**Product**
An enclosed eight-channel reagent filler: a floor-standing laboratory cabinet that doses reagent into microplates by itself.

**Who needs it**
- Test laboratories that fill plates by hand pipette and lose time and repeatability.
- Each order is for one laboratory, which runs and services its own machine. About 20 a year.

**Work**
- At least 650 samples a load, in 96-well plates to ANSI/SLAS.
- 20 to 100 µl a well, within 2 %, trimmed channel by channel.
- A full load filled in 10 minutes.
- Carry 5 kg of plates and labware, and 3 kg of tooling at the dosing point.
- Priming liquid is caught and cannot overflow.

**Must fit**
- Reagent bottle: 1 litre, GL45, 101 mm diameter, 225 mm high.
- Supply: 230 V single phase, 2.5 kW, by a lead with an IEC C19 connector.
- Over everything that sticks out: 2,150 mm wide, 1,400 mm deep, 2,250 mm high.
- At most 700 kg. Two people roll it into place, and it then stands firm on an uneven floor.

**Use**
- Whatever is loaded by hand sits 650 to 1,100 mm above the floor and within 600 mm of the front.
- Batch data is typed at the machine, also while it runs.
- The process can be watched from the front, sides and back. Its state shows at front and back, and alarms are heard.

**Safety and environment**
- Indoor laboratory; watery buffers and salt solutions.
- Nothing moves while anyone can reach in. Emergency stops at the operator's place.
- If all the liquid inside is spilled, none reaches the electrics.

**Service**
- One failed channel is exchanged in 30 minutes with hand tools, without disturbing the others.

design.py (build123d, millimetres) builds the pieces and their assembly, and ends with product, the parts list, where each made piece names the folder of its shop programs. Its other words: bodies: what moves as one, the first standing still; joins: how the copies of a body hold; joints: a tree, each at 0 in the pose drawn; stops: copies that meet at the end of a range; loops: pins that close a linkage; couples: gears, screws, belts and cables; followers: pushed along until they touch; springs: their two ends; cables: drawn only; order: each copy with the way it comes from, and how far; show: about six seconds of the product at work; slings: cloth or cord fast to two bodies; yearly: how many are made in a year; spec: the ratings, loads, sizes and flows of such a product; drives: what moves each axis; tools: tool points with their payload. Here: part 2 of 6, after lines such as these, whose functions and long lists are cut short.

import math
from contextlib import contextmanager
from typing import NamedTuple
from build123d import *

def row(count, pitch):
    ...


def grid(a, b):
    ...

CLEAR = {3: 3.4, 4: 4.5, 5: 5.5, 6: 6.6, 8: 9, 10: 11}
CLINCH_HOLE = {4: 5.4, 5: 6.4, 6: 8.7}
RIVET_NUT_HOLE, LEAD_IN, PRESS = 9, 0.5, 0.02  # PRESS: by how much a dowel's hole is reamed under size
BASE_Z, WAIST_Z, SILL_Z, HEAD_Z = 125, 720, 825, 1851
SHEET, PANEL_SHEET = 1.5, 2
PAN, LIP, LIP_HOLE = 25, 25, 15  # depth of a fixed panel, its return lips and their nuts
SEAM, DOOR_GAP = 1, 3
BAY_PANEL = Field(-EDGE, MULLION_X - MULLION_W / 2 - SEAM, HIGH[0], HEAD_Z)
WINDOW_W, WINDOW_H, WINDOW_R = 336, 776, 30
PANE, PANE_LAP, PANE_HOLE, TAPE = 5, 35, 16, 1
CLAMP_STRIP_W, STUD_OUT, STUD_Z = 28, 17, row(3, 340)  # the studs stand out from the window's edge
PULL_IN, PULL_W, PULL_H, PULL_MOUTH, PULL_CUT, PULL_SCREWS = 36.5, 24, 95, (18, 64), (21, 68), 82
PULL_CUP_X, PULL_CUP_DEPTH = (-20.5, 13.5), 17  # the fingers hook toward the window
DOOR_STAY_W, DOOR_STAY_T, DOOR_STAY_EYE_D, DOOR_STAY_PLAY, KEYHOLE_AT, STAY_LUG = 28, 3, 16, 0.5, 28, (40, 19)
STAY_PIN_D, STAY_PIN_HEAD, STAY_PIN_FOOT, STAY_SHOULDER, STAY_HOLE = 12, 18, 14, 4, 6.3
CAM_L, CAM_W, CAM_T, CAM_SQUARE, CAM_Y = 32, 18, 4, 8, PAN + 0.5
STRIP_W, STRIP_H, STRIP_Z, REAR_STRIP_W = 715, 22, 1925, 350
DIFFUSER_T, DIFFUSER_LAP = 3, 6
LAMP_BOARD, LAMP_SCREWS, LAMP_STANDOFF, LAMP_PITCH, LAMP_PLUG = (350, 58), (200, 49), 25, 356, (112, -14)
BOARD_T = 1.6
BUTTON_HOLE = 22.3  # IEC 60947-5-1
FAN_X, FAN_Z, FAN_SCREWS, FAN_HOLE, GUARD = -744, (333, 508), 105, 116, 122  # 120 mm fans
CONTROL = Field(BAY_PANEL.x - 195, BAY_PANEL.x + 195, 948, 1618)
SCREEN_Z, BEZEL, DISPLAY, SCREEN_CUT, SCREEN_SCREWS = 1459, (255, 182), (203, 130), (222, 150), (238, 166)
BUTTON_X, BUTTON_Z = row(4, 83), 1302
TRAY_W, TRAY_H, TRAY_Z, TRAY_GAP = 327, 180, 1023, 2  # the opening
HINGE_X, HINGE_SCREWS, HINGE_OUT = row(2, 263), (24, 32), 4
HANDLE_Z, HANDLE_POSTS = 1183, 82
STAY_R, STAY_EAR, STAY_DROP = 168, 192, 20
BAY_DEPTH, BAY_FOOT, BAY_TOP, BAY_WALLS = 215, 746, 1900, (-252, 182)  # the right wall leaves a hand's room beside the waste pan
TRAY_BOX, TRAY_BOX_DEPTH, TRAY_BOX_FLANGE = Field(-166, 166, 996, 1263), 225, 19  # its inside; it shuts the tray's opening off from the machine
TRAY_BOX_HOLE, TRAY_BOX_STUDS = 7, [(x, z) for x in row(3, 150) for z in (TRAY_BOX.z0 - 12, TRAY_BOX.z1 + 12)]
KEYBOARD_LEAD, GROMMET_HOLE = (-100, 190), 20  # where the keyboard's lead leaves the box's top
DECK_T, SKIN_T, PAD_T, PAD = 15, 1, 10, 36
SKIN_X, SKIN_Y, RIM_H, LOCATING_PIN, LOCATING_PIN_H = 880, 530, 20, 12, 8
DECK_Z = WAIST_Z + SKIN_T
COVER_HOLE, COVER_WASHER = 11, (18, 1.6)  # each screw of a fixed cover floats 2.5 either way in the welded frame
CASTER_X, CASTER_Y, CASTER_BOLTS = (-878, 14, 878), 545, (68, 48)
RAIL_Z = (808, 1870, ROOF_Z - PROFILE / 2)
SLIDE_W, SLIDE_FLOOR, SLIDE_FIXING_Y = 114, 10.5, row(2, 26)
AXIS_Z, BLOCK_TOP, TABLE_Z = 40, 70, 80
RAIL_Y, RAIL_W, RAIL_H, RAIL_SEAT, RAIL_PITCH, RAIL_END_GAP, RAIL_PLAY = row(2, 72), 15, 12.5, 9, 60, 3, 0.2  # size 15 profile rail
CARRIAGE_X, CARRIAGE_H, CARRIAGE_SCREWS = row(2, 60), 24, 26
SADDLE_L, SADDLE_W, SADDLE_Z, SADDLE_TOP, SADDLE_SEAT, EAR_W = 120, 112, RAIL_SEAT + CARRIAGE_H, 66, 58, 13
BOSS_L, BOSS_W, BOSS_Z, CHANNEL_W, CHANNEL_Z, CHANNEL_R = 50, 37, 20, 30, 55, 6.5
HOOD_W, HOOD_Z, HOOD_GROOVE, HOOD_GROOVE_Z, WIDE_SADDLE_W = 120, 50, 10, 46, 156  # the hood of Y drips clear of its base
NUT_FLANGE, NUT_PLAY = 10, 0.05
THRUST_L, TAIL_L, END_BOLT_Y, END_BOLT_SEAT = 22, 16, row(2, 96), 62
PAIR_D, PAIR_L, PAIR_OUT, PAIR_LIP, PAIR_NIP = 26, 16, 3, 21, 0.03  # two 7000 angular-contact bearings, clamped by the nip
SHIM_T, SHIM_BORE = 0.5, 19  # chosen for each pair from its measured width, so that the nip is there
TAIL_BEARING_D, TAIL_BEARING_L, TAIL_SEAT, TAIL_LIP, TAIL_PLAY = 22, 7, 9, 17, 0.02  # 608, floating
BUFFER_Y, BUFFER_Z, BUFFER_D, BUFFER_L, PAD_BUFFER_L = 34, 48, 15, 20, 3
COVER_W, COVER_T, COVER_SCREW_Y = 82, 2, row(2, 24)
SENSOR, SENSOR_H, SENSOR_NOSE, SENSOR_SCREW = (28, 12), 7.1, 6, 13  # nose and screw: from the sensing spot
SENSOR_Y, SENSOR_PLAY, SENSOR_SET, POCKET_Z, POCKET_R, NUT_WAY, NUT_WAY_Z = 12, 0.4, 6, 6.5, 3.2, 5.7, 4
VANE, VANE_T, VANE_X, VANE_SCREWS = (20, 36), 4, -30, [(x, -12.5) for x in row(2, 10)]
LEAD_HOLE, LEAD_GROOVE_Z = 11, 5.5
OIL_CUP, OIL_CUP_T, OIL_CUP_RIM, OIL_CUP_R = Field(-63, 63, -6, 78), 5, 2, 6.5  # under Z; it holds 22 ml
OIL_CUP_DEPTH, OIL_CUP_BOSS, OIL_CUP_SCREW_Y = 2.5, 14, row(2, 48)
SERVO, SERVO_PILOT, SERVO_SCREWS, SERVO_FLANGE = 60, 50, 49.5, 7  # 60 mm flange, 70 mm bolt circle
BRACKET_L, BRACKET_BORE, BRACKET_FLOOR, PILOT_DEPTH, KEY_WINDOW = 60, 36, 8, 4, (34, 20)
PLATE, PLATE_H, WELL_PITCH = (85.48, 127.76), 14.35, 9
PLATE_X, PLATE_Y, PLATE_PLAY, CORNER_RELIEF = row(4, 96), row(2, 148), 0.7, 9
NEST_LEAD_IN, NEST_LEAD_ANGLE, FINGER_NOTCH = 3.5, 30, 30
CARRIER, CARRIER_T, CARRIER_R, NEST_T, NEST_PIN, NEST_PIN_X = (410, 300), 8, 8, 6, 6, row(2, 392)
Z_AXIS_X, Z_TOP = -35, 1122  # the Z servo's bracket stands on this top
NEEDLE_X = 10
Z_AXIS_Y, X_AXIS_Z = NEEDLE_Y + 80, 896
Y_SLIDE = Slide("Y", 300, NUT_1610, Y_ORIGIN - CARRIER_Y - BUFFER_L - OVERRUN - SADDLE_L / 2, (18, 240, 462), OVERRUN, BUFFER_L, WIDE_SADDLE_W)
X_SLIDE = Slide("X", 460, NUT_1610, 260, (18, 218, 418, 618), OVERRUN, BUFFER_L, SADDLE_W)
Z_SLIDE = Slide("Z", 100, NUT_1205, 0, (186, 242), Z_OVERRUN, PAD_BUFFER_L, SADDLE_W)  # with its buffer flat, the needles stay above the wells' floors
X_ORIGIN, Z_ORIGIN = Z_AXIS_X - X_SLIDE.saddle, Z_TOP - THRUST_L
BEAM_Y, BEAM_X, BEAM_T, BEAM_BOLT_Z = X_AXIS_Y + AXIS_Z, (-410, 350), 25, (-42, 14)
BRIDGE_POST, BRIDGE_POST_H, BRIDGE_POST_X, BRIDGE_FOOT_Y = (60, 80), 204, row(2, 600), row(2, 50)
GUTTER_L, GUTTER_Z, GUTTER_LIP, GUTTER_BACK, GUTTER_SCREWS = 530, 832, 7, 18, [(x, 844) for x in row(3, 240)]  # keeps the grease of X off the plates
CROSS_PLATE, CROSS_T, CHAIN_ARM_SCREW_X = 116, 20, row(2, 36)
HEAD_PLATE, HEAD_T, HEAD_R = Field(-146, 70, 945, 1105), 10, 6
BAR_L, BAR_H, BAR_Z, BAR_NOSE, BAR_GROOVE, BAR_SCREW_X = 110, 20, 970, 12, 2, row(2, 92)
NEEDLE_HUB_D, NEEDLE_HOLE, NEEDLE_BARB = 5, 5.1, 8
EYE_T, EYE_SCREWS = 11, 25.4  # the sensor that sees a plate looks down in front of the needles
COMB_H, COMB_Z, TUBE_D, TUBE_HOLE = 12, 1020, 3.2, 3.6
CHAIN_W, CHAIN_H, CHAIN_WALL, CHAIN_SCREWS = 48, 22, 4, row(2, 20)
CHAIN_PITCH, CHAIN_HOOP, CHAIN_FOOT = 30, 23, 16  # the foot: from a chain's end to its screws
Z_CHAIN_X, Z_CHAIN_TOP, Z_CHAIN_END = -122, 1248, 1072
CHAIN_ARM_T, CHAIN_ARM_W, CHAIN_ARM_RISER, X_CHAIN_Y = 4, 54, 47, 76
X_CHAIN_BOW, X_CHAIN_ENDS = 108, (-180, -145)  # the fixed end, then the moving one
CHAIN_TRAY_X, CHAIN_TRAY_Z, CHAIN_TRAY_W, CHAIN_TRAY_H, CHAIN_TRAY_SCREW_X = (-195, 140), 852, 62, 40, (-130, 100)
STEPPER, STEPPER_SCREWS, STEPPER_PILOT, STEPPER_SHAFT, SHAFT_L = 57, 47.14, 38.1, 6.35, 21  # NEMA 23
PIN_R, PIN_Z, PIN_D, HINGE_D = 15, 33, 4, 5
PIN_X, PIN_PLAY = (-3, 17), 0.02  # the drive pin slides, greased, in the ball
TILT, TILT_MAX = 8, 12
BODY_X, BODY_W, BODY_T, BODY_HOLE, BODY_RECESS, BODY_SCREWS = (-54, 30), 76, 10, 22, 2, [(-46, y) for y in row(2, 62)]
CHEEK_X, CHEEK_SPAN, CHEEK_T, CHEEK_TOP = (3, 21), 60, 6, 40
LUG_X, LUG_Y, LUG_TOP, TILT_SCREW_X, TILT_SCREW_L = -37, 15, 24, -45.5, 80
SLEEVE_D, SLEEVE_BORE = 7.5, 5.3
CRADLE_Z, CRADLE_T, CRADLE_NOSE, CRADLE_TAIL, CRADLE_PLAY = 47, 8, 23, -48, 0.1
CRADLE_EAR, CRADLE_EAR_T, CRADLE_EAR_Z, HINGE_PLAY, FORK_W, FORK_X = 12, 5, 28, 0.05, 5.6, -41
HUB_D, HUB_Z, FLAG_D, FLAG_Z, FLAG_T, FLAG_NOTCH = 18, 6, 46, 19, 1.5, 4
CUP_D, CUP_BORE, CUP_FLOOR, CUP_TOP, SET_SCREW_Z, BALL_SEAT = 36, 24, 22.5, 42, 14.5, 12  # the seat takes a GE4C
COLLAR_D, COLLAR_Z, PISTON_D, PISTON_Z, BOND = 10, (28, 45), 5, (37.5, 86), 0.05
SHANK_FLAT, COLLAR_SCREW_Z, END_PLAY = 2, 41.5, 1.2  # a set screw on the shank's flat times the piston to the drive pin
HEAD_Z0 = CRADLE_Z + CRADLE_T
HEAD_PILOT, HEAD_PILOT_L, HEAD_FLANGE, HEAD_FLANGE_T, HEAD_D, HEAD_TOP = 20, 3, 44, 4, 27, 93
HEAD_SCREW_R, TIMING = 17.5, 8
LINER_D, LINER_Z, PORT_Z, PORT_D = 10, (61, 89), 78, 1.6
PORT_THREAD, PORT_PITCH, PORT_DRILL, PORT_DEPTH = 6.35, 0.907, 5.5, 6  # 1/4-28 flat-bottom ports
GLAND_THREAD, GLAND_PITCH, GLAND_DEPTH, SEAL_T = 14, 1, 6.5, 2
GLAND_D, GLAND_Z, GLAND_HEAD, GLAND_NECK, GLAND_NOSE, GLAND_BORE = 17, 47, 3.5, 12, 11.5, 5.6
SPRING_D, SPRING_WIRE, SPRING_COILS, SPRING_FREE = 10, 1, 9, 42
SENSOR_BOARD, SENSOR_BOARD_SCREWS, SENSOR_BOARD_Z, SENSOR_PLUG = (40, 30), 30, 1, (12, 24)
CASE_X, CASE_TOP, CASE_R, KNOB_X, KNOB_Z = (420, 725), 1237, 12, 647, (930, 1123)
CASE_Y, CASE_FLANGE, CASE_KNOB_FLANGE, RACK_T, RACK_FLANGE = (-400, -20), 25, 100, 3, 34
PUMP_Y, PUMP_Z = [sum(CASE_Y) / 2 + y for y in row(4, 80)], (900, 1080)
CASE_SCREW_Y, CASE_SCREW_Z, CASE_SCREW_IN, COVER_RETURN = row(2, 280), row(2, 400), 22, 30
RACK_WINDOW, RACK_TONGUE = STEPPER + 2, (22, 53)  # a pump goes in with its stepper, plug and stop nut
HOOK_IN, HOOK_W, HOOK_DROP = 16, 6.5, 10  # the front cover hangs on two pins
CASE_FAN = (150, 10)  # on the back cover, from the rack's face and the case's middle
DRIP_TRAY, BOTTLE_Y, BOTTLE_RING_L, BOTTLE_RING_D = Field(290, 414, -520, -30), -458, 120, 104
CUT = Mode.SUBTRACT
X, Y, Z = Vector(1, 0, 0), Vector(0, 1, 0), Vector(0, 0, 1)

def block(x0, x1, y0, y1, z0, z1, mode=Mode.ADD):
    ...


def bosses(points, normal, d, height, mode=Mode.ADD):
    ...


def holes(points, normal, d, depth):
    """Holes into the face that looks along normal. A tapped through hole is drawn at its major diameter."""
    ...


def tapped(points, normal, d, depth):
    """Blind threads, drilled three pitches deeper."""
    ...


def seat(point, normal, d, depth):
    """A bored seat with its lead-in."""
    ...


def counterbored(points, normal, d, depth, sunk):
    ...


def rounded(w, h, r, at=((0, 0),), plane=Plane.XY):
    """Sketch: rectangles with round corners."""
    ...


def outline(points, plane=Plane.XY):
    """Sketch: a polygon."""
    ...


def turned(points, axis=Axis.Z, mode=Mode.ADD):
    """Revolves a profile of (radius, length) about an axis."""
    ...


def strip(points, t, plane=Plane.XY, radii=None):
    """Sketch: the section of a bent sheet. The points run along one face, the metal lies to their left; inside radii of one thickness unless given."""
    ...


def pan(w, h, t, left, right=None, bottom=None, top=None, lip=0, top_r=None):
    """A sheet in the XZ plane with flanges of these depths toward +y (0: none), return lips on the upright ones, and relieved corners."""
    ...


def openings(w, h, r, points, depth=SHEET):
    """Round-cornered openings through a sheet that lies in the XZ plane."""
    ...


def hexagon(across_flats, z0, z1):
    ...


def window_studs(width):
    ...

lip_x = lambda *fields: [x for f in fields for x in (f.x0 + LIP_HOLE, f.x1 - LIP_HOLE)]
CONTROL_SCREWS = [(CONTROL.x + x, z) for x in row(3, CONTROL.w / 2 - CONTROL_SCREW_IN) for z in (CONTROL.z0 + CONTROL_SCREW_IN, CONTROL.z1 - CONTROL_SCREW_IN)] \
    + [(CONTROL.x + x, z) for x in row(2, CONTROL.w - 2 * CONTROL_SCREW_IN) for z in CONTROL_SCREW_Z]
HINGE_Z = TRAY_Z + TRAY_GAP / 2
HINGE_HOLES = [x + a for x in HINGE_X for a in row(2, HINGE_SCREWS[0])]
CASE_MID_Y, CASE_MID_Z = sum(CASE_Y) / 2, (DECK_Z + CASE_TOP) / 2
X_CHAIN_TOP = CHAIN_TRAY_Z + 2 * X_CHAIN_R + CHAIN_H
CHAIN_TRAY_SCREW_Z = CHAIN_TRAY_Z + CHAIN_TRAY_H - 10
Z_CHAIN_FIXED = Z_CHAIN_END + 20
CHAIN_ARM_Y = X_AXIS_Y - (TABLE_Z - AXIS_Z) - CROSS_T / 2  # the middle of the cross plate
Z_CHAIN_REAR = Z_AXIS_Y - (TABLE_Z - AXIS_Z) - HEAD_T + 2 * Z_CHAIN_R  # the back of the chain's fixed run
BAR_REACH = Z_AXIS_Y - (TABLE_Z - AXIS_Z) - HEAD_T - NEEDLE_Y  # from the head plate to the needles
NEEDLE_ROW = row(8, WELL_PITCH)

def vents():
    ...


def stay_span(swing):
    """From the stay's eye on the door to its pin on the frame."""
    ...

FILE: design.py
def make_door_stay(swing):
    """About its eye. The slot's end meets the pin at this swing; the pin's head goes in by a keyhole that the slot's travel doesn't reach."""
    end = stay_span(swing).length - DOOR_STAY_PLAY / 2
    with BuildPart() as stay:
        with BuildSketch():
            SlotCenterPoint((KEYHOLE_AT / 2, 0), (0, 0), DOOR_STAY_EYE_D)
            SlotCenterPoint(((KEYHOLE_AT + end) / 2, 0), (end, 0), DOOR_STAY_W)
            SlotCenterPoint(((KEYHOLE_AT + end) / 2, 0), (end, 0), STAY_PIN_D + DOOR_STAY_PLAY, mode=CUT)
        extrude(amount=DOOR_STAY_T / 2, both=True)
        holes([(0, 0, DOOR_STAY_T / 2)], Z, STAY_HOLE, DOOR_STAY_T)
        holes([(KEYHOLE_AT, 0, DOOR_STAY_T / 2)], Z, STAY_PIN_HEAD + DOOR_STAY_PLAY, DOOR_STAY_T)
    return stay.part


def make_window(width, studs=False):
    with BuildPart() as pane:
        extrude(rounded(width + 2 * PANE_LAP, WINDOW_H + 2 * PANE_LAP, WINDOW_R), PANE)
        if studs:
            holes([(x, z, PANE) for x, z in window_studs(width)], Z, PANE_HOLE, PANE)
    return pane.part


def make_clamp_strip():
    with BuildPart() as clamp:
        extrude(rounded(CLAMP_STRIP_W, WINDOW_H, 2), SHEET)
        holes([(0, z, SHEET) for z in STUD_Z], Z, CLEAR[6], SHEET)
    return clamp.part


def make_lock_cam():
    with BuildPart() as cam:
        extrude(rounded(CAM_L + CAM_W / 2, CAM_W, 4, [((CAM_L - CAM_W / 2) / 2, 0)]), CAM_T)
        extrude(rounded(CAM_SQUARE + 0.2, CAM_SQUARE + 0.2, 0.3), CAM_T, mode=CUT)
    return cam.part


def make_diffuser(slot):
    with BuildPart() as diffuser:
        extrude(rounded(slot + 2 * DIFFUSER_LAP, STRIP_H + 2 * DIFFUSER_LAP, 3), DIFFUSER_T)
    return diffuser.part


def make_lamp_board():
    with BuildPart() as board:
        Box(*LAMP_BOARD, BOARD_T, align=(Align.CENTER, Align.CENTER, Align.MIN))
        holes([(x, y, BOARD_T) for x, y in grid(*LAMP_SCREWS)], Z, 3.2, BOARD_T)
    return board.part


# ---------------------------------------------------------------- Control bay

def make_control_panel():
    panel, t = CONTROL, PANEL_SHEET
    with BuildPart() as plate:
        extrude(rounded(panel.w, panel.h, 3, plane=Plane.XZ), t, dir=Y)
        openings(*SCREEN_CUT, 2, [panel.at(panel.x, SCREEN_Z)], t)
        openings(TRAY_W, TRAY_H, 1, [panel.at(panel.x, TRAY_Z + TRAY_H / 2)], t)
        holes([panel.at(x, z) for x, z in CONTROL_SCREWS], -Y, CLEAR[4], t)
        holes([panel.at(panel.x + a, SCREEN_Z + b) for a, b in grid(*SCREEN_SCREWS)], -Y, CLEAR[3], t)
        holes([panel.at(panel.x + x, BUTTON_Z) for x in BUTTON_X], -Y, BUTTON_HOLE, t)
        holes([panel.at(panel.x + x, HINGE_Z - HINGE_SCREWS[1] / 2) for x in HINGE_HOLES], -Y, CLEAR[4], t)
    return plate.part


def make_keyboard_tray():
    """z from the hinge line. The two cheeks are its stays: their ears meet the panel's back when it lies level."""
    t, w = PANEL_SHEET, TRAY_W - 2 * TRAY_GAP
    low, high, root, stop = TRAY_GAP / 2, TRAY_H - 1.5 * TRAY_GAP, 3 * t, -(HINGE_OUT + t)
    rim = lambda y: (y, math.sqrt(STAY_R ** 2 - (y + HINGE_OUT) ** 2))
    reach = math.sqrt(STAY_R ** 2 - stop ** 2) - HINGE_OUT
    with BuildPart() as tray:
        extrude(strip([(-w / 2, root), (-w / 2, 0), (w / 2, 0), (w / 2, root)], t, Plane.XY.offset(low)), high - low, dir=Z)
        with BuildSketch(*[Plane.YZ.offset(x) for x in (-w / 2, w / 2 - t)]):
            with BuildLine():
                Polyline(rim(STAY_DROP), (STAY_DROP / 2, high), (root, high), (root, low), (STAY_DROP, low), (2 * STAY_DROP, -STAY_DROP),
                         (STAY_EAR, -STAY_DROP), (STAY_EAR, stop), (reach, stop))
                RadiusArc(rim(STAY_DROP), (reach, stop), STAY_R)
            make_face()
        extrude(amount=t)
        holes([(x, 0, HINGE_SCREWS[1] / 2) for x in HINGE_HOLES], -Y, CLEAR[4], t)
        holes([(x, 0, HANDLE_Z - HINGE_Z) for x in row(2, HANDLE_POSTS)], -Y, CLEAR[4], t)
    return tray.part


def make_tray_box():
    """Floor, back and top, with a flange above and below; y from the control panel's back."""
    half, depth = TRAY_BOX.h / 2, TRAY_BOX_DEPTH
    rim = half + TRAY_BOX_FLANGE
    with BuildPart() as box:
        extrude(strip([(0, rim), (0, half), (depth, half), (depth, -half), (0, -half), (0, -rim)], SHEET, Plane.YZ), TRAY_BOX.w / 2, both=True)
        holes([TRAY_BOX.at(x, z) for x, z in TRAY_BOX_STUDS], -Y, TRAY_BOX_HOLE, SHEET)
        holes([(*KEYBOARD_LEAD, half)], -Z, GROMMET_HOLE, SHEET)
    return box.part


def make_tray_box_end():
    with BuildPart() as end:
        extrude(rounded(TRAY_BOX_DEPTH, TRAY_BOX.h + 2 * SHEET, 2 * SHEET), SHEET / 2, both=True)
    return end.part


def make_bay_partition():
    """Keeps the chamber's splashes from the back of the controls; y from the rails' inner face."""
    edge, (left, right) = BAY_PANEL.w / 2, BAY_WALLS
    with BuildPart() as partition:
        extrude(strip([(-edge, 0), (left, 0), (left, BAY_DEPTH), (right, BAY_DEPTH), (right, 0), (edge, 0)], SHEET), BAY_TOP - BAY_FOOT, dir=Z)
        holes([(x - BAY_PANEL.x, 0, z - BAY_FOOT) for x in lip_x(BAY_PANEL) for z in RAIL_Z[:2]], -Y, 8, SHEET)
    return partition.part


# ---------------------------------------------------------------- Slides

def end_blocks(slide):
    return -THRUST_L / 2, slide.inner + TAIL_L / 2


def make_slide_base(slide):
    """The leads of the switches leave through it; those of Y, which lies in the wet, by a groove under one rail."""
    half = (RAIL_W + RAIL_PLAY) / 2
    with BuildPart() as base:
        block(-THRUST_L, slide.inner + TAIL_L, -SLIDE_W / 2, SLIDE_W / 2, 0, SLIDE_FLOOR)
        for y in RAIL_Y:
            block(-THRUST_L, slide.inner + TAIL_L, y - half, y + half, RAIL_SEAT, SLIDE_FLOOR, CUT)  # the rails' milled seats
        holes([(x, y, RAIL_SEAT) for x in slide.rail_holes for y in RAIL_Y], Z, 4, RAIL_SEAT)
        holes([(x, y, SLIDE_FLOOR) for x in end_blocks(slide) for y in END_BOLT_Y], Z, 6, SLIDE_FLOOR)
        counterbored([(x, y, SLIDE_FLOOR) for x in slide.fixings for y in SLIDE_FIXING_Y], Z, 5, SLIDE_FLOOR, SLIDE_FLOOR - POCKET_Z)
        middles = [x + way * (SENSOR[0] / 2 - SENSOR_NOSE) for x, way in slide.sensors]
        for first, last in (middles[:2], middles[2:] * 2):  # near limit and home switch share a pocket
            length = last - first + SENSOR[0] + SENSOR_SET + 2 * POCKET_R
            extrude(rounded(length, SENSOR[1] + SENSOR_PLAY, POCKET_R, [((first + last) / 2, SENSOR_Y)], Plane.XY.offset(POCKET_Z)), SLIDE_FLOOR, mode=CUT)
        for length, width, height in ((SENSOR_SET, CLEAR[3], POCKET_Z), (SENSOR_SET + 2, NUT_WAY, NUT_WAY_Z)):  # for their screws, and their nuts
            with BuildSketch():
                with Locations(*slide.sensor_screws):
                    SlotCenterToCenter(length, width)
            extrude(amount=height, mode=CUT)
        if slide is Y_SLIDE:
            with BuildSketch(Plane.XY.offset(LEAD_GROOVE_Z)):
                SlotCenterPoint((slide.leads, SLIDE_W / 2), (slide.leads, -LEAD_HOLE / 2), LEAD_HOLE)
            extrude(amount=SLIDE_FLOOR, mode=CUT)
        else:
            holes([(slide.leads, 0, SLIDE_FLOOR)], Z, LEAD_HOLE, SLIDE_FLOOR)
    return base.part


def nut_screws(nut):
    side = nut.circle * math.cos(math.radians(45))
    return grid(side, side)


def carriage_screws():
    return [(x + a, y + b) for x in CARRIAGE_X for y in RAIL_Y for a, b in grid(CARRIAGE_SCREWS, CARRIAGE_SCREWS)]


def make_saddle(slide):
    nut, end, side = slide.nut, SADDLE_L / 2, slide.saddle_w / 2
    with BuildPart() as saddle:
        block(-end, end, -side, side, SADDLE_Z, TABLE_Z)
        block(-end, end, EAR_W - side, side - EAR_W, SADDLE_TOP, TABLE_Z, CUT)  # the cover passes between the ears
        if slide is Y_SLIDE:
            for y in (EAR_W - side, side - EAR_W - HOOD_GROOVE):
                block(-end, end, y, y + HOOD_GROOVE, HOOD_GROOVE_Z, SADDLE_TOP, CUT)  # for the hood's skirts
        block(-end, BOSS_L - end, -BOSS_W / 2, BOSS_W / 2, BOSS_Z, SADDLE_Z)
        extrude(rounded(SADDLE_L, CHANNEL_W, CHANNEL_R, [(BOSS_L, 0)], Plane.XY.offset(SADDLE_Z)), CHANNEL_Z - SADDLE_Z, mode=CUT)
        seat((-end, 0, AXIS_Z), -X, nut.body + NUT_PLAY, BOSS_L + CHANNEL_R)
        tapped([(-end, y, AXIS_Z + z) for y, z in nut_screws(nut)], -X, nut.thread, 12)
        counterbored([(x, y, TABLE_Z) for x, y in carriage_screws()], Z, 4, TABLE_Z - SADDLE_Z, TABLE_Z - SADDLE_SEAT)
        tapped([(x, y, TABLE_Z) for x, y in slide.table], Z, 5, 12)
        tapped([(VANE_X + x, y, BOSS_Z) for x, y in VANE_SCREWS], -Z, 3, 7.5)
    return saddle.part


def make_switch_vane():
    with BuildPart() as vane:
        extrude(rounded(*VANE, 1), VANE_T)
        holes([(x, y, VANE_T) for x, y in VANE_SCREWS], Z, CLEAR[3], VANE_T)
    return vane.part


def end_block(length):
    """What thrust and tail block share: the body, two bolts, and the threads of cover and buffer."""
    block(-length / 2, length / 2, -SLIDE_W / 2, SLIDE_W / 2, SLIDE_FLOOR, BLOCK_TOP)
    counterbored([(0, y, BLOCK_TOP) for y in END_BOLT_Y], Z, 6, BLOCK_TOP - SLIDE_FLOOR, BLOCK_TOP - END_BOLT_SEAT)
    tapped([(0, y, BLOCK_TOP) for y in COVER_SCREW_Y], Z, 4, 8)
    holes([(-length / 2, BUFFER_Y, BUFFER_Z)], -X, 4, length)


def make_thrust_block():
    face = -THRUST_L / 2
    with BuildPart() as thrust:
        end_block(THRUST_L)
        seat((face, 0, AXIS_Z), -X, PAIR_D, PAIR_L - PAIR_OUT)
        holes([(face, 0, AXIS_Z)], -X, PAIR_LIP, THRUST_L)
        holes([(face, y, AXIS_Z + z) for y, z in grid(SERVO_SCREWS, SERVO_SCREWS)], -X, 5, THRUST_L)
    return thrust.part


def make_tail_block():
    with BuildPart() as tail:
        end_block(TAIL_L)
        seat((-TAIL_L / 2, 0, AXIS_Z), -X, TAIL_BEARING_D + TAIL_PLAY, TAIL_SEAT)
        holes([(-TAIL_L / 2, 0, AXIS_Z)], -X, TAIL_LIP, TAIL_L)
        tapped([(TAIL_L / 2, y, AXIS_Z) for y in OIL_CUP_SCREW_Y], X, 4, 9)
    return tail.part


def make_oil_cup():
    """Hangs under the whole section of the Z slide; its screws pass through bosses, above the oil. x across the slide, y from its back."""
    cup, feet = OIL_CUP, [(x, AXIS_Z) for x in OIL_CUP_SCREW_Y]
    with BuildPart() as tray:
        extrude(rounded(cup.w, cup.h, OIL_CUP_R, [(cup.x, cup.z)]), -OIL_CUP_T)
        with BuildSketch():
            with Locations((cup.x, cup.z)):
                RectangleRounded(cup.w - 2 * OIL_CUP_RIM, cup.h - 2 * OIL_CUP_RIM, OIL_CUP_R - OIL_CUP_RIM)
            with Locations(*feet):
                Circle(OIL_CUP_BOSS / 2, mode=CUT)
        extrude(amount=-OIL_CUP_DEPTH, mode=CUT)
        counterbored([(x, y, -OIL_CUP_T) for x, y in feet], -Z, 4, OIL_CUP_T, OIL_CUP_T - OIL_CUP_DEPTH)
    return tray.part


def make_motor_bracket():
    """z from the thrust block to the servo. The bearings stand into its recess, which centres it and clamps them."""
    with BuildPart() as bracket:
        extrude(rounded(SERVO, SERVO, 3), BRACKET_L)
        seat((0, 0, BRACKET_L), Z, SERVO_PILOT + NUT_PLAY, PILOT_DEPTH)
        holes([(0, 0, BRACKET_L)], Z, BRACKET_BORE, BRACKET_L - BRACKET_FLOOR)
        holes([(0, 0, BRACKET_L)], Z, PAIR_LIP, BRACKET_L)
        seat((0, 0, 0), -Z, PAIR_D + NUT_PLAY, PAIR_OUT + SHIM_T - PAIR_NIP)
        holes([(x, y, BRACKET_L) for x, y in grid(SERVO_SCREWS, SERVO_SCREWS)], Z, CLEAR[5], BRACKET_L)
        extrude(rounded(KEY_WINDOW[1], KEY_WINDOW[0], CHANNEL_R, [(0, BRACKET_L / 2)], Plane.YZ), SERVO / 2, mode=CUT)  # for the coupling's screws
    return bracket.part


def make_slide_cover(slide):
    with BuildPart() as cover:
        extrude(rounded(THRUST_L + slide.inner + TAIL_L, COVER_W, 2, [((slide.inner + TAIL_L - THRUST_L) / 2, 0)]), COVER_T)
        holes([(x, y, COVER_T) for x in end_blocks(slide) for y in COVER_SCREW_Y], Z, CLEAR[4], COVER_T)
    return cover.part


def make_slide_hood(slide):
    """z from the top of the end blocks."""
    side, hem = HOOD_W / 2, HOOD_Z - BLOCK_TOP
    with BuildPart() as hood:
        extrude(strip([(side, hem), (side, SHEET), (-side, SHEET), (-side, hem)], SHEET, Plane.YZ.offset(-THRUST_L)), THRUST_L + slide.inner + TAIL_L, dir=X)
        holes([(x, y, SHEET) for x in end_blocks(slide) for y in COVER_SCREW_Y], Z, CLEAR[4], SHEET)
    return hood.part


def make_bridge_post():
    w, d = BRIDGE_POST
    with BuildPart() as post:
        Box(w, d, BRIDGE_POST_H, align=(Align.CENTER, Align.CENTER, Align.MIN))
        tapped([(0, y, 0) for y in BRIDGE_FOOT_Y], -Z, 8, 22)
        tapped([(0, -d / 2, X_AXIS_Z - DECK_Z + z) for z in BEAM_BOLT_Z], -Y, 8, 18)
    return post.part


def make_bridge_beam():
    with BuildPart() as beam:
        block(*BEAM_X, 0, BEAM_T, -SLIDE_W / 2, SLIDE_W / 2)
        counterbored([(x, 0, z) for x in BRIDGE_POST_X for z in BEAM_BOLT_Z], -Y, 8, BEAM_T, 10)
        tapped([(X_ORIGIN + x, 0, z) for x in X_SLIDE.fixings for z in SLIDE_FIXING_Y], -Y, 5, 12)
        holes([(X_ORIGIN + X_SLIDE.leads, 0, 0)], -Y, LEAD_HOLE, BEAM_T)
        tapped([(x, BEAM_T, CHAIN_TRAY_SCREW_Z - X_AXIS_Z) for x in CHAIN_TRAY_SCREW_X], Y, 4, 10)
        tapped([(x, BEAM_T, z - X_AXIS_Z) for x, z in GUTTER_SCREWS], Y, 4, 10)
    return beam.part


def make_gutter():
    """Hangs from the beam's back, under screw and rails; x and y as in the cabinet."""
    front, back = CHAIN_ARM_Y + CROSS_T / 2 + 2 * SEAM, BEAM_Y + BEAM_T + SKIN_T
    with BuildPart() as gutter:
        extrude(strip([(front, GUTTER_LIP), (front, 0), (back, 0), (back, GUTTER_BACK)], SKIN_T, Plane.YZ), GUTTER_L / 2, both=True)
        holes([(x, back, z - GUTTER_Z) for x, z in GUTTER_SCREWS], Y, CLEAR[4], SKIN_T)
    return gutter.part


def make_cross_plate():
    """Joins the X saddle to the Z base; x along the bridge, y upward."""
    with BuildPart() as plate:
        extrude(rounded(CROSS_PLATE, CROSS_PLATE, 4), CROSS_T)
        counterbored([(x, y, CROSS_T) for x, y in X_SLIDE.table], Z, 5, CROSS_T, 10)
        tapped([(x, Z_ORIGIN - u - X_AXIS_Z, CROSS_T) for u in Z_SLIDE.fixings for x in SLIDE_FIXING_Y], Z, 5, 12)
        tapped([(x, CROSS_PLATE / 2, CROSS_T / 2) for x in CHAIN_ARM_SCREW_X], Y, 4, 9)
    return plate.part


def make_chain_arm():
    """Lies on the cross plate: its raised tail leads the X chain, its upright holds the Z chain. x and y as in the cabinet."""
    t, x0, x1 = CHAIN_ARM_T, Z_CHAIN_X - CHAIN_ARM_W / 2, Z_CHAIN_X + CHAIN_ARM_W / 2
    front, top = CHAIN_ARM_Y - CROSS_T / 2 + SEAM, Z_CHAIN_FIXED + 2 * CHAIN_FOOT - X_AXIS_Z - CROSS_PLATE / 2
    tail = X_CHAIN_TOP - X_AXIS_Z - CROSS_PLATE / 2
    section = [(Z_CHAIN_REAR, top), (Z_CHAIN_REAR, 0), (CHAIN_ARM_RISER, 0), (CHAIN_ARM_RISER, tail), (X_CHAIN_Y + CHAIN_W / 2, tail)]
    with BuildPart() as arm:
        extrude(strip(section, t, Plane.YZ.offset(x0)), CHAIN_ARM_W, dir=X)
        extrude(outline([(x1, front), (Z_AXIS_X + CHAIN_ARM_W / 2, front), (Z_AXIS_X + CHAIN_ARM_W / 2, front + CROSS_T), (x1, front + 3 * CROSS_T)]), t, dir=Z)
        holes([(Z_AXIS_X + x, CHAIN_ARM_Y, t) for x in CHAIN_ARM_SCREW_X], Z, CLEAR[4], t)
        holes([(X_CHAIN_ENDS[1] + CHAIN_FOOT, X_CHAIN_Y + y, tail + t) for y in CHAIN_SCREWS], Z, CLEAR[4], t)
        holes([(Z_CHAIN_X + x, Z_CHAIN_REAR, top - CHAIN_FOOT) for x in CHAIN_SCREWS], -Y, CLEAR[4], t)
    return arm.part


def make_chain_tray():
    t = PANEL_SHEET
    with BuildPart() as tray:
        extrude(strip([(0, CHAIN_TRAY_H), (0, -t), (CHAIN_TRAY_W, -t)], t, Plane.YZ.offset(CHAIN_TRAY_X[0])), CHAIN_TRAY_X[1] - CHAIN_TRAY_X[0], dir=X)
        holes([(x, 0, CHAIN_TRAY_SCREW_Z - CHAIN_TRAY_Z) for x in CHAIN_TRAY_SCREW_X], -Y, CLEAR[4], t)
        holes([(X_CHAIN_ENDS[0] + CHAIN_FOOT, X_CHAIN_Y - BEAM_Y - BEAM_T + y, 0) for y in CHAIN_SCREWS], Z, CLEAR[4], t)
    return tray.part


# ---------------------------------------------------------------- Carrier and dosing head

def make_carrier_plate():
    with BuildPart() as plate:
        extrude(rounded(*CARRIER, CARRIER_R), CARRIER_T)
        counterbored([(x, y, CARRIER_T) for y, x in Y_SLIDE.table], Z, 5, CARRIER_T, 5.5)
        holes([(x, 0, CARRIER_T) for x in NEST_PIN_X], Z, NEST_PIN - PRESS, CARRIER_T)
    return plate.part


def make_nest():
    w, d = (size + PLATE_PLAY for size in PLATE)
    with BuildPart() as nest:
        with BuildSketch():
            RectangleRounded(*CARRIER, CARRIER_R)
            with Locations(*[(x, y) for x in PLATE_X for y in PLATE_Y]):
                Rectangle(w, d, mode=CUT)
                with GridLocations(w - CORNER_RELIEF / 2, d - CORNER_RELIEF / 2, 2, 2):
                    Circle(CORNER_RELIEF / 2, mode=CUT)  # a plate may have any corner radius
            with Locations((NEST_PIN_X[0], 0)):
                Circle(NEST_PIN / 2 + 0.05, mode=CUT)
            with Locations((NEST_PIN_X[1], 0)):
                SlotCenterToCenter(3, NEST_PIN + 0.1, mode=CUT)  # lets the acetal grow
        extrude(amount=NEST_T)
        low, flare = NEST_T - NEST_LEAD_IN, NEST_LEAD_IN * math.tan(math.radians(NEST_LEAD_ANGLE))
        funnel = lambda middle, size: [(middle - size / 2, low), (middle + size / 2, low), (middle + size / 2 + flare, NEST_T), (middle - size / 2 - flare, NEST_T)]
        for x in PLATE_X:
            block(x - FINGER_NOTCH / 2, x + FINGER_NOTCH / 2, -CARRIER[1] / 2, CARRIER[1] / 2, low, NEST_T, CUT)
            for y in PLATE_Y:  # the lead-ins run out in the corner reliefs
                extrude(outline(funnel(x, w), Plane.XZ.offset(-y)), d / 2 - CORNER_RELIEF / 4, both=True, mode=CUT)
                extrude(outline(funnel(y, d), Plane.YZ.offset(x)), w / 2 - CORNER_RELIEF / 4, both=True, mode=CUT)
    return nest.part

def make_head_plate():
    """x across, y upward, from its middle."""
    plate = HEAD_PLATE
    face = lambda x, z, t=HEAD_T: (x - plate.x, z - plate.z, t)
    with BuildPart() as head:
        extrude(rounded(plate.w, plate.h, HEAD_R), HEAD_T)
        with Locations(face(plate.x, BAR_Z)):
            Box(plate.w, BAR_H + 0.1, 2 * BAR_GROOVE, mode=CUT)  # levels the needle bar
        counterbored([face(Z_AXIS_X + x, Z_ORIGIN - Z_SLIDE.saddle + z) for z, x in Z_SLIDE.table], Z, 5, HEAD_T, 5.5)
        holes([face(NEEDLE_X + x, BAR_Z) for x in BAR_SCREW_X], Z, 5, HEAD_T)
        holes([face(NEEDLE_X + x, COMB_Z) for x in BAR_SCREW_X], Z, 4, HEAD_T)
        holes([face(Z_CHAIN_X + x, Z_CHAIN_END + CHAIN_FOOT) for x in CHAIN_SCREWS], Z, CLEAR[4], HEAD_T)
    return head.part


def make_needle_bar():
    """About the middle of the needle row."""
    back = BAR_REACH + BAR_GROOVE
    with BuildPart() as bar:
        extrude(rounded(BAR_L, back + BAR_NOSE, 3, [(0, (back - BAR_NOSE) / 2)]), BAR_H / 2, both=True)
        holes([(x, 0, BAR_H / 2) for x in NEEDLE_ROW], Z, NEEDLE_HOLE, BAR_H)
        holes([(x, -BAR_NOSE, 0) for x in NEEDLE_ROW], -Y, 3, BAR_NOSE)  # a set screw for each needle
        holes([(x, -BAR_NOSE, 0) for x in BAR_SCREW_X], -Y, CLEAR[5], back + BAR_NOSE)
    return bar.part


def make_tube_comb():
    with BuildPart() as comb:
        extrude(rounded(BAR_L, BAR_REACH + BAR_NOSE, 3, [(0, (BAR_REACH - BAR_NOSE) / 2)]), COMB_H / 2, both=True)
        holes([(x, 0, COMB_H / 2) for x in NEEDLE_ROW], Z, TUBE_HOLE, COMB_H)
        holes([(x, -BAR_NOSE, 0) for x in BAR_SCREW_X], -Y, CLEAR[4], BAR_REACH + BAR_NOSE)
        tapped([(x, -BAR_NOSE, 0) for x in row(2, EYE_SCREWS)], -Y, 3, 6)
    return comb.part


# ---------------------------------------------------------------- Pump

def make_pump_body():
    """The stepper is screwed to its back, so that a pump is built, run and changed as one unit."""
    side = CHEEK_SPAN / 2
    with BuildPart() as body:
        block(*BODY_X, -BODY_W / 2, BODY_W / 2, 0, BODY_T)
        block(BODY_X[0], LUG_X, -LUG_Y, LUG_Y, BODY_T, LUG_TOP)
        for y in (-side, side - CHEEK_T):
            block(*CHEEK_X, y, y + CHEEK_T, BODY_T, CHEEK_TOP)
        seat((0, 0, 0), -Z, STEPPER_PILOT + NUT_PLAY, BODY_RECESS)
        holes([(0, 0, BODY_T)], Z, BODY_HOLE, BODY_T)
        holes([(x, y, BODY_T) for x, y in grid(STEPPER_SCREWS, STEPPER_SCREWS)], Z, 4, BODY_T)
        holes([(x, y, BODY_T) for x, y in BODY_SCREWS], Z, CLEAR[5], BODY_T)
        holes([(TILT_SCREW_X, 0, LUG_TOP)], Z, 5, LUG_TOP)
        holes([(PIN_R, side, PIN_Z)], Y, HINGE_D - PRESS, CHEEK_SPAN)
        tapped([(BODY_X[1], y, BODY_T / 2) for y in row(2, SENSOR_BOARD_SCREWS)], X, 3, 6)
    return body.part


def make_pump_cradle():
    """Its hinge touches the drive pin's circle, so the piston goes equally deep at every setting."""
    side, middle = CHEEK_SPAN / 2 - CHEEK_T - CRADLE_PLAY, CRADLE_Z + CRADLE_T / 2
    with BuildPart() as cradle:
        block(CRADLE_TAIL, CRADLE_NOSE, -side, side, CRADLE_Z, HEAD_Z0)
        bosses([(CRADLE_TAIL, -side, middle)], Y, CRADLE_T, 2 * side)
        for y in (-side, side - CRADLE_EAR_T):
            block(PIN_R - CRADLE_EAR / 2, PIN_R + CRADLE_EAR / 2, y, y + CRADLE_EAR_T, CRADLE_EAR_Z, CRADLE_Z)
        with BuildSketch(Plane.XY.offset(CRADLE_Z)):
            SlotCenterPoint((CRADLE_TAIL - CRADLE_T, 0), (FORK_X, 0), FORK_W)
        extrude(amount=CRADLE_T, mode=CUT)
        holes([(0, 0, HEAD_Z0)], Z, HEAD_PILOT + NUT_PLAY, CRADLE_T)
        holes([(0, y, HEAD_Z0) for y in row(2, 2 * HEAD_SCREW_R)], Z, 3, CRADLE_T)
        holes([(PIN_R, side, PIN_Z)], Y, HINGE_D + HINGE_PLAY, 2 * side)
    return cradle.part


def make_drive_cup():
    """The shaft's end seats in its blind bore, which sets the piston's depth. The notch in its flag marks the piston's dead point."""
    with BuildPart() as cup:
        turned([(0, HUB_Z), (HUB_D / 2, HUB_Z), (HUB_D / 2, FLAG_Z), (FLAG_D / 2, FLAG_Z), (FLAG_D / 2, FLAG_Z + FLAG_T),
                (CUP_D / 2, FLAG_Z + FLAG_T), (CUP_D / 2, CUP_TOP), (0, CUP_TOP)])
        holes([(0, 0, CUP_TOP)], Z, CUP_BORE, CUP_TOP - CUP_FLOOR)
        holes([(0, 0, HUB_Z)], -Z, STEPPER_SHAFT, SHAFT_L - HUB_Z)
        holes([(CUP_D / 2, 0, PIN_Z)], X, BALL_SEAT + BOND, CUP_D / 2)
        holes([(HUB_D / 2, 0, SET_SCREW_Z)], X, 4, HUB_D / 2)
        with BuildSketch(Plane.XY.offset(FLAG_Z)):
            SlotCenterPoint((FLAG_D / 2, 0), (CUP_D / 2 + FLAG_NOTCH / 2 + 0.5, 0), FLAG_NOTCH)
        extrude(amount=FLAG_T, mode=CUT)
    return cup.part


def make_piston_collar():
    with BuildPart() as collar:
        bosses([(0, 0, COLLAR_Z[0])], Z, COLLAR_D, COLLAR_Z[1] - COLLAR_Z[0])
        chamfer(collar.edges().filter_by(GeomType.CIRCLE), 0.5)
        holes([(0, 0, COLLAR_Z[1])], Z, PISTON_D + BOND, COLLAR_Z[1] - PISTON_Z[0])
        holes([(COLLAR_D / 2, 0, PIN_Z)], X, PIN_D, COLLAR_D)
        holes([(0, -COLLAR_D / 2, COLLAR_SCREW_Z)], -Y, 3, COLLAR_D / 2)
    return collar.part


def drive_pin_profile():
    """Radius and place along the pin: tight in the collar, and with play in the ball."""
    (root, tip), tight, free = PIN_X, (PIN_D + PRESS) / 2, (PIN_D - PIN_PLAY) / 2
    return [(tight - LEAD_IN, root), (tight, root + LEAD_IN), (tight, COLLAR_D / 2), (free, COLLAR_D / 2), (free, tip - LEAD_IN), (free - LEAD_IN, tip)]


def make_drive_pin():
    with BuildPart() as pin:
        turned([(0, PIN_X[0]), *drive_pin_profile(), (0, PIN_X[1])])
    return pin.part


def make_pump_head():
    mouth, flange = HEAD_Z0 - HEAD_PILOT_L, HEAD_Z0 + HEAD_FLANGE_T
    with BuildPart() as head:
        turned([(0, mouth), (HEAD_PILOT / 2 - 0.5, mouth), (HEAD_PILOT / 2, mouth + 0.5), (HEAD_PILOT / 2, HEAD_Z0), (HEAD_FLANGE / 2, HEAD_Z0),
                (HEAD_FLANGE / 2, flange), (HEAD_D / 2, flange), (HEAD_D / 2, HEAD_TOP - 1), (HEAD_D / 2 - 1, HEAD_TOP), (0, HEAD_TOP)])
        holes([(0, 0, mouth)], -Z, LINER_D + BOND, LINER_Z[1] - mouth)
        holes([(0, 0, mouth)], -Z, GLAND_THREAD - GLAND_PITCH, LINER_Z[0] - mouth)
        holes([(0, 0, mouth)], -Z, GLAND_THREAD, GLAND_DEPTH)
        for way in (X, -X):
            port = [way * (HEAD_D / 2) + Z * PORT_Z]
            holes(port, way, PORT_THREAD, PORT_DEPTH)
            holes(port, way, PORT_DRILL, HEAD_D / 2)
        with BuildSketch(Plane.XY.offset(HEAD_Z0)):  # slots for timing the ports
            for angle in (90, 270):
                SlotArc(Edge.make_circle(HEAD_SCREW_R, start_angle=angle - TIMING, end_angle=angle + TIMING), CLEAR[3])
        extrude(amount=HEAD_FLANGE_T, mode=CUT)
    return head.part


def gland_profile():
    """Radius and height, from the knurled head to the nose that presses the seal."""
    head, start, end, nose = GLAND_Z + GLAND_HEAD, HEAD_Z0 - HEAD_PILOT_L + 0.5, HEAD_Z0 - HEAD_PILOT_L + GLAND_DEPTH - 1, LINER_Z[0] - SEAL_T
    return [(GLAND_D / 2, GLAND_Z), (GLAND_D / 2, head), (GLAND_NECK / 2, head), (GLAND_NECK / 2, start), (GLAND_THREAD / 2, start),
            (GLAND_THREAD / 2, end - 0.75), (GLAND_THREAD / 2 - 0.75, end), (GLAND_NOSE / 2, end), (GLAND_NOSE / 2, nose)]


def make_seal_nut():
    with BuildPart() as nut:
        turned([(GLAND_BORE / 2, GLAND_Z), *gland_profile(), (GLAND_BORE / 2, LINER_Z[0] - SEAL_T)])
    return nut.part


def tail_height(tilt):
    """The middle of the cradle's round tail, on which the tilt screw bears."""
    a = math.radians(tilt)
    return PIN_Z + (PIN_R - CRADLE_TAIL) * math.sin(a) + (CRADLE_Z + CRADLE_T / 2 - PIN_Z) * math.cos(a)


def spring_length(tilt=TILT):
    """From the lug up to where the cradle's underside meets the spring's rim."""
    a, rim = math.radians(tilt), TILT_SCREW_X + math.sqrt(SPRING_D ** 2 - FORK_W ** 2) / 2
    return PIN_Z + (CRADLE_Z - PIN_Z) / math.cos(a) + (PIN_R - rim) * math.tan(a) - LUG_TOP


def make_tilt_spring():
    with BuildPart() as spring:  # the room that its coils take
        bosses([(0, 0, 0)], Z, SPRING_D, spring_length())
        bosses([(0, 0, 0)], Z, SPRING_D - 2 * SPRING_WIRE, spring_length(), CUT)
    return spring.part


def make_stop_sleeve():
    """Stands inside the spring, and stops the cradle at no tilt: past it the piston would strike the liner's end."""
    with BuildPart() as sleeve:
        bosses([(0, 0, 0)], Z, SLEEVE_D, CRADLE_Z - LUG_TOP)
        holes([(0, 0, 0)], -Z, SLEEVE_BORE, CRADLE_Z - LUG_TOP)
    return sleeve.part


def make_sensor_board():
    """x across the pump, y along its shaft from the board's lower edge."""
    with BuildPart() as board:
        Box(*SENSOR_BOARD, BOARD_T, align=(Align.CENTER, Align.MIN, Align.MIN))
        holes([(x, BODY_T / 2 - SENSOR_BOARD_Z, BOARD_T) for x in row(2, SENSOR_BOARD_SCREWS)], Z, 3.2, BOARD_T)
    return board.part


# ---------------------------------------------------------------- Pump cabinet

CASE_L, CASE_H = CASE_Y[1] - CASE_Y[0] - 2 * SHEET, CASE_TOP - DECK_Z  # between its two covers


def make_pump_rack():
    """The cabinet's left wall, seen from the pumps; x runs toward the front."""
    h = CASE_H - SHEET
    pumps = [(CASE_MID_Y - y, z - DECK_Z - h / 2) for y in PUMP_Y for z in PUMP_Z]
    with BuildPart() as rack:
        pan(CASE_L, h, RACK_T, RACK_FLANGE)
        openings(RACK_WINDOW, RACK_WINDOW, 2, pumps, RACK_T)
        openings(*RACK_TONGUE, 2, [(x, z + RACK_TONGUE[1] / 2) for x, z in pumps], RACK_T)
        holes([(x + b, 0, z - a) for x, z in pumps for a, b in BODY_SCREWS], -Y, 5, RACK_T)
        holes([(x, CASE_SCREW_IN, -h / 2) for x in CASE_SCREW_Y], -Z, CLEAR[5], RACK_T)
        holes([(x, CASE_SCREW_IN, h / 2) for x in CASE_SCREW_Y], Z, 5, RACK_T)
        holes([(-CASE_L / 2, CASE_SCREW_IN, z + SHEET / 2) for z in CASE_SCREW_Z], -X, 5, RACK_T)
        holes([(CASE_L / 2 + SHEET - HOOK_IN, 0, z + SHEET / 2) for z in CASE_SCREW_Z], -Y, 5, RACK_T)
    return rack.part


def make_pump_case():
    """The right wall and the top, seen from the right; x runs toward the back."""
    span = CASE_X[1] - CASE_X[0]
    with BuildPart() as case:
        pan(CASE_L, CASE_H, SHEET, CASE_KNOB_FLANGE, CASE_FLANGE, CASE_FLANGE, span, top_r=CASE_R - SHEET)
        holes([(x, LIP_HOLE, -CASE_H / 2) for x in CASE_SCREW_Y], -Z, CLEAR[6], SHEET)
        holes([(x, span - CASE_SCREW_IN, CASE_H / 2) for x in CASE_SCREW_Y], Z, CLEAR[6], SHEET)
        holes([(-CASE_L / 2, CASE_X[1] - KNOB_X, z - CASE_MID_Z) for z in KNOB_Z], -X, CLINCH_HOLE[6], SHEET)
        holes([(CASE_L / 2, LIP_HOLE, z) for z in CASE_SCREW_Z], X, CLINCH_HOLE[5], SHEET)
        vents()
    return case.part


def case_cover(x0):
    """Sketch: the outline of a cover, with the case's round shoulder; x from the rack's face."""
    with BuildSketch(Plane.XZ) as sketch:
        with Locations((x0, 0)):
            Rectangle(CASE_X[1] - CASE_X[0] - x0, CASE_H, align=(Align.MIN, Align.CENTER))
        fillet(sketch.vertices().group_by(Axis.X)[-1].sort_by(Axis.Y)[-1], CASE_R)
    return sketch.sketch


def make_pump_case_front():
    """With its knobs out it hangs on its hooks, until it is lifted."""
    with BuildPart() as cover:
        extrude(case_cover(CASE_R), SHEET, dir=Y)
        extrude(strip([(-SHEET, COVER_RETURN), (-SHEET, 0), (CASE_R, 0)], SHEET), CASE_H / 2, both=True)
        holes([(KNOB_X - CASE_X[0], 0, z - CASE_MID_Z) for z in KNOB_Z], -Y, 8, SHEET)
        with BuildSketch(Plane.YZ):
            for z in CASE_SCREW_Z:
                SlotCenterPoint((HOOK_IN, z - HOOK_DROP / 2), (HOOK_IN, z), HOOK_W)
                SlotCenterPoint((COVER_RETURN, z - HOOK_DROP), (HOOK_IN, z - HOOK_DROP), HOOK_W)
        extrude(amount=-SHEET, mode=CUT)
    return cover.part


def make_pump_case_back():
    with BuildPart() as cover:
        extrude(case_cover(0), SHEET, dir=Y)
        holes([(x, 0, z) for x in (CASE_SCREW_IN, CASE_X[1] - CASE_X[0] - LIP_HOLE) for z in CASE_SCREW_Z], -Y, CLEAR[6], SHEET)
        holes([(CASE_FAN[0], 0, CASE_FAN[1])], -Y, FAN_HOLE, SHEET)
        holes([(CASE_FAN[0] + x, 0, CASE_FAN[1] + z) for x, z in grid(FAN_SCREWS, FAN_SCREWS)], -Y, CLEAR[4], SHEET)
    return cover.part


def make_drip_tray():
    """A channel, which its two welded ends close."""
    with BuildPart() as tray:
        pan(DRIP_TRAY.w, DRIP_TRAY.h - 2 * SKIN_T, SKIN_T, RIM_H, RIM_H, 0, 0)
    return tray.part


def make_bottle_ring():
    with BuildPart() as ring:
        extrude(rounded(DRIP_TRAY.w - 2 * SKIN_T, BOTTLE_RING_L, 1), PANEL_SHEET)
        holes([(0, 0, PANEL_SHEET)], Z, BOTTLE_RING_D, PANEL_SHEET)
    return ring.part


# ---------------------------------------------------------------- Bought: fasteners

CAP_HEAD = {3: 5.5, 4: 7, 5: 8.5, 6: 10, 8: 13, 10: 16}
BUTTON_HEAD = {3: 5.7, 4: 7.6, 5: 9.5, 6: 10.5, 8: 14, 10: 17.5}
KEY = {3: 2.5, 4: 3, 5: 4, 6: 5, 8: 6, 10: 8}
NUT = {3: (5.5, 2.4), 4: (7, 3.2), 5: (8, 4.7), 6: (10, 5.2), 16: (24, 14.8)}
LOCK_NUT_H = {4: 5, 5: 6.2, 6: 7}
CLINCH_BODY = {4: (7.9, 2), 5: (8.7, 2), 6: (11, 4)}
CLINCH_SHANK, STUD_FLANGE, BEARING_NUT_H, RIVET_NUT_L, FLANGE_NUT_H = 0.9, 2.2, 8, 11, 4.5


def shank(d, length):
    return [(0, -length), (0.4 * d, -length), (d / 2, 0.1 * d - length), (d / 2, 0)]


def key_socket(across_flats, top, depth):
    with BuildSketch(Plane.XY.offset(top)) as sketch:
        RegularPolygon(across_flats / 2, 6, major_radius=False)
    extrude(sketch.sketch, -depth, mode=CUT)


def make_cap_screw(d, length):
    r = CAP_HEAD[d] / 2
    with BuildPart() as screw:
        turned([*shank(d, length), (r, 0), (r, 0.9 * d), (0.9 * r, d), (0, d)])
        key_socket(KEY[d], d, 0.55 * d)
    return screw.part


def make_washer_screw(d, length):
    """z = 0 is the underside of its captive washer."""
    (across, t), r = COVER_WASHER, CAP_HEAD[d] / 2
    with BuildPart() as screw:
        turned([*shank(d, length - t), (across / 2, 0), (across / 2, t), (r, t), (r, t + 0.9 * d), (0.9 * r, t + d), (0, t + d)])
        key_socket(KEY[d], t + d, 0.55 * d)
    return screw.part


def make_button_screw(d, length, flange=0):
    r, h = BUTTON_HEAD[d] / 2, 0.55 * d
    rim = [(flange / 2, 0), (flange / 2, 0.15 * d)] if flange else [(r, 0)]
    with BuildPart() as screw:
        turned([*shank(d, length), *rim, (r, 0.15 * d), (0.4 * d, h), (0, h)])
        key_socket(0.6 * d, h, 0.35 * d)
    return screw.part


def make_set_screw(d, length):
    with BuildPart() as screw:
        turned([*shank(d, length), (0, 0)])
        key_socket(d / 2, 0, d / 2)
    return screw.part


def make_thumb_screw(d, length, head, height):
    with BuildPart() as screw:
        turned([*shank(d, length), (head / 2, 0), (head / 2, height - 0.5), (head / 2 - 0.5, height), (0, height)])
    return screw.part


def make_case_knob():
    with BuildPart() as knob:
        turned([*shank(6, 10), (23, 0), (23, 5), (19, 8), (14, 8), (13, 22), (11, 24), (0, 24)])
        with PolarLocations(15, 6):
            with Locations((0, 0, 10)):
                Cylinder(4, 14, align=(Align.CENTER, Align.CENTER, Align.MIN), mode=CUT)
    return knob.part


def make_shoulder_screw(shoulder):
    with BuildPart() as screw:
        turned([*shank(5, 6), (3, 0), (3, shoulder), (5, shoulder), (5, shoulder + 4.5), (0, shoulder + 4.5)])
        key_socket(3, shoulder + 4.5, 2.5)
    return screw.part


def make_thin_nut(d, across_flats, h):
    with BuildPart() as nut:
        hexagon(across_flats, 0, h)
        bosses([(0, 0, 0)], Z, d, h, CUT)
    return nut.part


def make_nut(d):
    with BuildPart() as nut:
        hexagon(NUT[d][0], 0, NUT[d][1])
        bosses([(0, 0, 0)], Z, d, NUT[d][1], CUT)
    return nut.part


def make_lock_nut(d):
    with BuildPart() as nut:
        hexagon(NUT[d][0], 0, NUT[d][1])
        bosses([(0, 0, 0)], Z, NUT[d][0] - 0.5, LOCK_NUT_H[d])
        bosses([(0, 0, 0)], Z, d, LOCK_NUT_H[d], CUT)
    return nut.part


def make_bearing_nut():
    with BuildPart() as nut:
        hexagon(16, 0, BEARING_NUT_H)
        bosses([(0, 0, 0)], Z, 10, BEARING_NUT_H, CUT)
        holes([(0, 8, 5.5)], Y, 1.5, 1.5)  # the socket of its locking screw
    return nut.part


def make_rivet_nut():
    with BuildPart() as nut:  # without the bulge that setting raises behind the wall
        turned([(3.2, 0), (RIVET_NUT_HOLE / 2, 0), (RIVET_NUT_HOLE / 2, -RIVET_NUT_L), (3, -RIVET_NUT_L), (3, -4), (3.2, -4)])
    return nut.part


def make_clinch_nut(d):
    (body, h), neck = CLINCH_BODY[d], CLINCH_HOLE[d]
    with BuildPart() as nut:
        turned([(d / 2, -CLINCH_SHANK), (neck / 2, -CLINCH_SHANK), (neck / 2, 0), (body / 2, 0), (body / 2, h), (d / 2, h)])
    return nut.part


def make_ring(bore, d, h):
    with BuildPart() as ring:
        turned([(bore / 2, 0), (d / 2, 0), (d / 2, h), (bore / 2, h)])
    return ring.part


def make_dowel(d, length):
    with BuildPart() as pin:
        bosses([(0, 0, 0)], Z, d, length)
        chamfer(pin.edges().filter_by(GeomType.CIRCLE), d / 10)
    return pin.part


def make_weld_stud():
    with BuildPart() as stud:
        turned([(0, 0), (7, 0), (7, STUD_FLANGE), (3, STUD_FLANGE), (3, 16), (0, 16)])
    return stud.part


def make_small_weld_stud():
    with BuildPart() as stud:
        turned([(0, 0), (2.75, 0), (2.75, 0.8), (2, 0.8), (2, 10), (0, 10)])
    return stud.part


def make_flange_nut():
    with BuildPart() as nut:
        hexagon(NUT[4][0], 0, FLANGE_NUT_H)
        bosses([(0, 0, 0)], Z, 10, 1)
        bosses([(0, 0, 0)], Z, 4, FLANGE_NUT_H, CUT)
    return nut.part


def make_grommet():
    """z from the sheet's underside."""
    r, bore = GROMMET_HOLE / 2, 2
    with BuildPart() as grommet:
        turned([(bore, -2), (r + 1.5, -2), (r + 1.5, 0), (r, 0), (r, SHEET), (r + 3, SHEET), (r + 3, SHEET + 2), (bore, SHEET + 2)])
    return grommet.part


def make_locating_pin():
    r = LOCATING_PIN / 2
    with BuildPart() as pin:
        turned([*shank(5, 10), (r, 0), (r, LOCATING_PIN_H - 2), (r - 2, LOCATING_PIN_H), (0, LOCATING_PIN_H)])
        key_socket(KEY[5], LOCATING_PIN_H, 4)
    return pin.part


def make_weld_standoff():
    with BuildPart() as standoff:
        turned([(0, 0), (7, 0), (7, 1), (3, 1), (3, LAMP_STANDOFF), (0, LAMP_STANDOFF)])
        holes([(0, 0, LAMP_STANDOFF)], Z, 3, 8)
    return standoff.part


# ---------------------------------------------------------------- Bought: cabinet fittings

CASTER_H, WHEEL_D, WHEEL_W, TRAIL, CASTER_TOP = BASE_Z - PAD_T, 76, 38, 20, 4
AXLE = Vector(0, -TRAIL, WHEEL_D / 2 - CASTER_H)
FOOT_D, FOOT_H, FOOT_TOP = 90, 40, 140


def make_caster_fork():
    with BuildPart() as fork:
        extrude(rounded(86, 66, 6), -CASTER_TOP)
        holes([(x, y, 0) for x, y in grid(*CASTER_BOLTS)], Z, CLEAR[8], CASTER_TOP)
        turned([(0, -CASTER_TOP), (24, -CASTER_TOP), (24, -12), (30, -14), (30, -24), (0, -24)])
        block(-25, 25, -28, 26, -30, -24)
        for x in (-25, 21):
            extrude(outline([(26, -30), (-28, -30), (AXLE.Y - 13, AXLE.Z - 4), (AXLE.Y - 6, AXLE.Z - 12), (AXLE.Y + 9, AXLE.Z - 12), (26, -44)], Plane.YZ.offset(x)), 4, dir=X)
        bosses([AXLE - X * 27], X, 10, 54)
    return fork.part


def make_caster_wheel():
    with BuildPart() as wheel:
        bosses([X * (-WHEEL_W / 2)], X, WHEEL_D, WHEEL_W)
        fillet(wheel.edges().filter_by(GeomType.CIRCLE), 6)
        for side in (X, -X):
            holes([side * (WHEEL_W / 2)], side, 50, 4)
        bosses([X * -20.8], X, 20, 41.6)
        bosses([X * -20.8], X, 10.1, 41.6, CUT)
    return wheel.part


def make_foot_pad():
    with BuildPart() as pad:
        turned([(0, 0), (FOOT_D / 2 - 2, 0), (FOOT_D / 2, 3), (FOOT_D / 2, 17), (FOOT_D / 2 - 5, 23), (18, FOOT_H), (7, FOOT_H), (7, 24), (0, 24)])
    return pad.part


def make_foot_stem():
    with BuildPart() as stem:
        turned([(0, 24), (7, 24), (7, FOOT_H), (8, FOOT_H), (8, FOOT_TOP), (0, FOOT_TOP)])
        hexagon(22, FOOT_H + 4, FOOT_H + 18)
    return stem.part


def make_glazing_tape(w, h, r, lap):
    """A frame of foam tape round an opening: it lets the acrylic grow on the steel."""
    with BuildPart() as tape:
        extrude(rounded(w + 2 * lap, h + 2 * lap, r), TAPE)
        extrude(rounded(w + 2, h + 2, r), TAPE, mode=CUT)
    return tape.part


def make_door_pull():
    """z out of the door, y upward, as for all fittings of the front."""
    with BuildPart() as pull:
        extrude(rounded(PULL_W, PULL_H, 3), 5)
        chamfer(pull.edges().group_by(Axis.Z)[-1], 1)
        extrude(rounded(PULL_CUT[0] - 0.6, PULL_CUT[1] - 0.6, 2), -SHEET)
        extrude(rounded(*PULL_MOUTH, 2, plane=Plane.XY.offset(5)), -5 - SHEET, mode=CUT)
        holes([(0, y, 0) for y in row(2, PULL_SCREWS)], -Z, 3, 4.2)
    return pull.part


def make_pull_cup():
    """Behind the door, wider than the pull's mouth; z from the door's back."""
    w, middle = PULL_CUP_X[1] - PULL_CUP_X[0], [(sum(PULL_CUP_X) / 2, 0)]
    with BuildPart() as cup:
        extrude(rounded(w, PULL_H, 3, middle), -SHEET)
        extrude(rounded(w, PULL_CUT[1] + 2 * SHEET, 3, middle), -PULL_CUP_DEPTH - SHEET)
        extrude(rounded(w - 2 * SHEET, PULL_CUT[1], 2, middle), -PULL_CUP_DEPTH, mode=CUT)
        holes([(0, y, 0) for y in row(2, PULL_SCREWS)], Z, CLEAR[3], SHEET)
    return cup.part
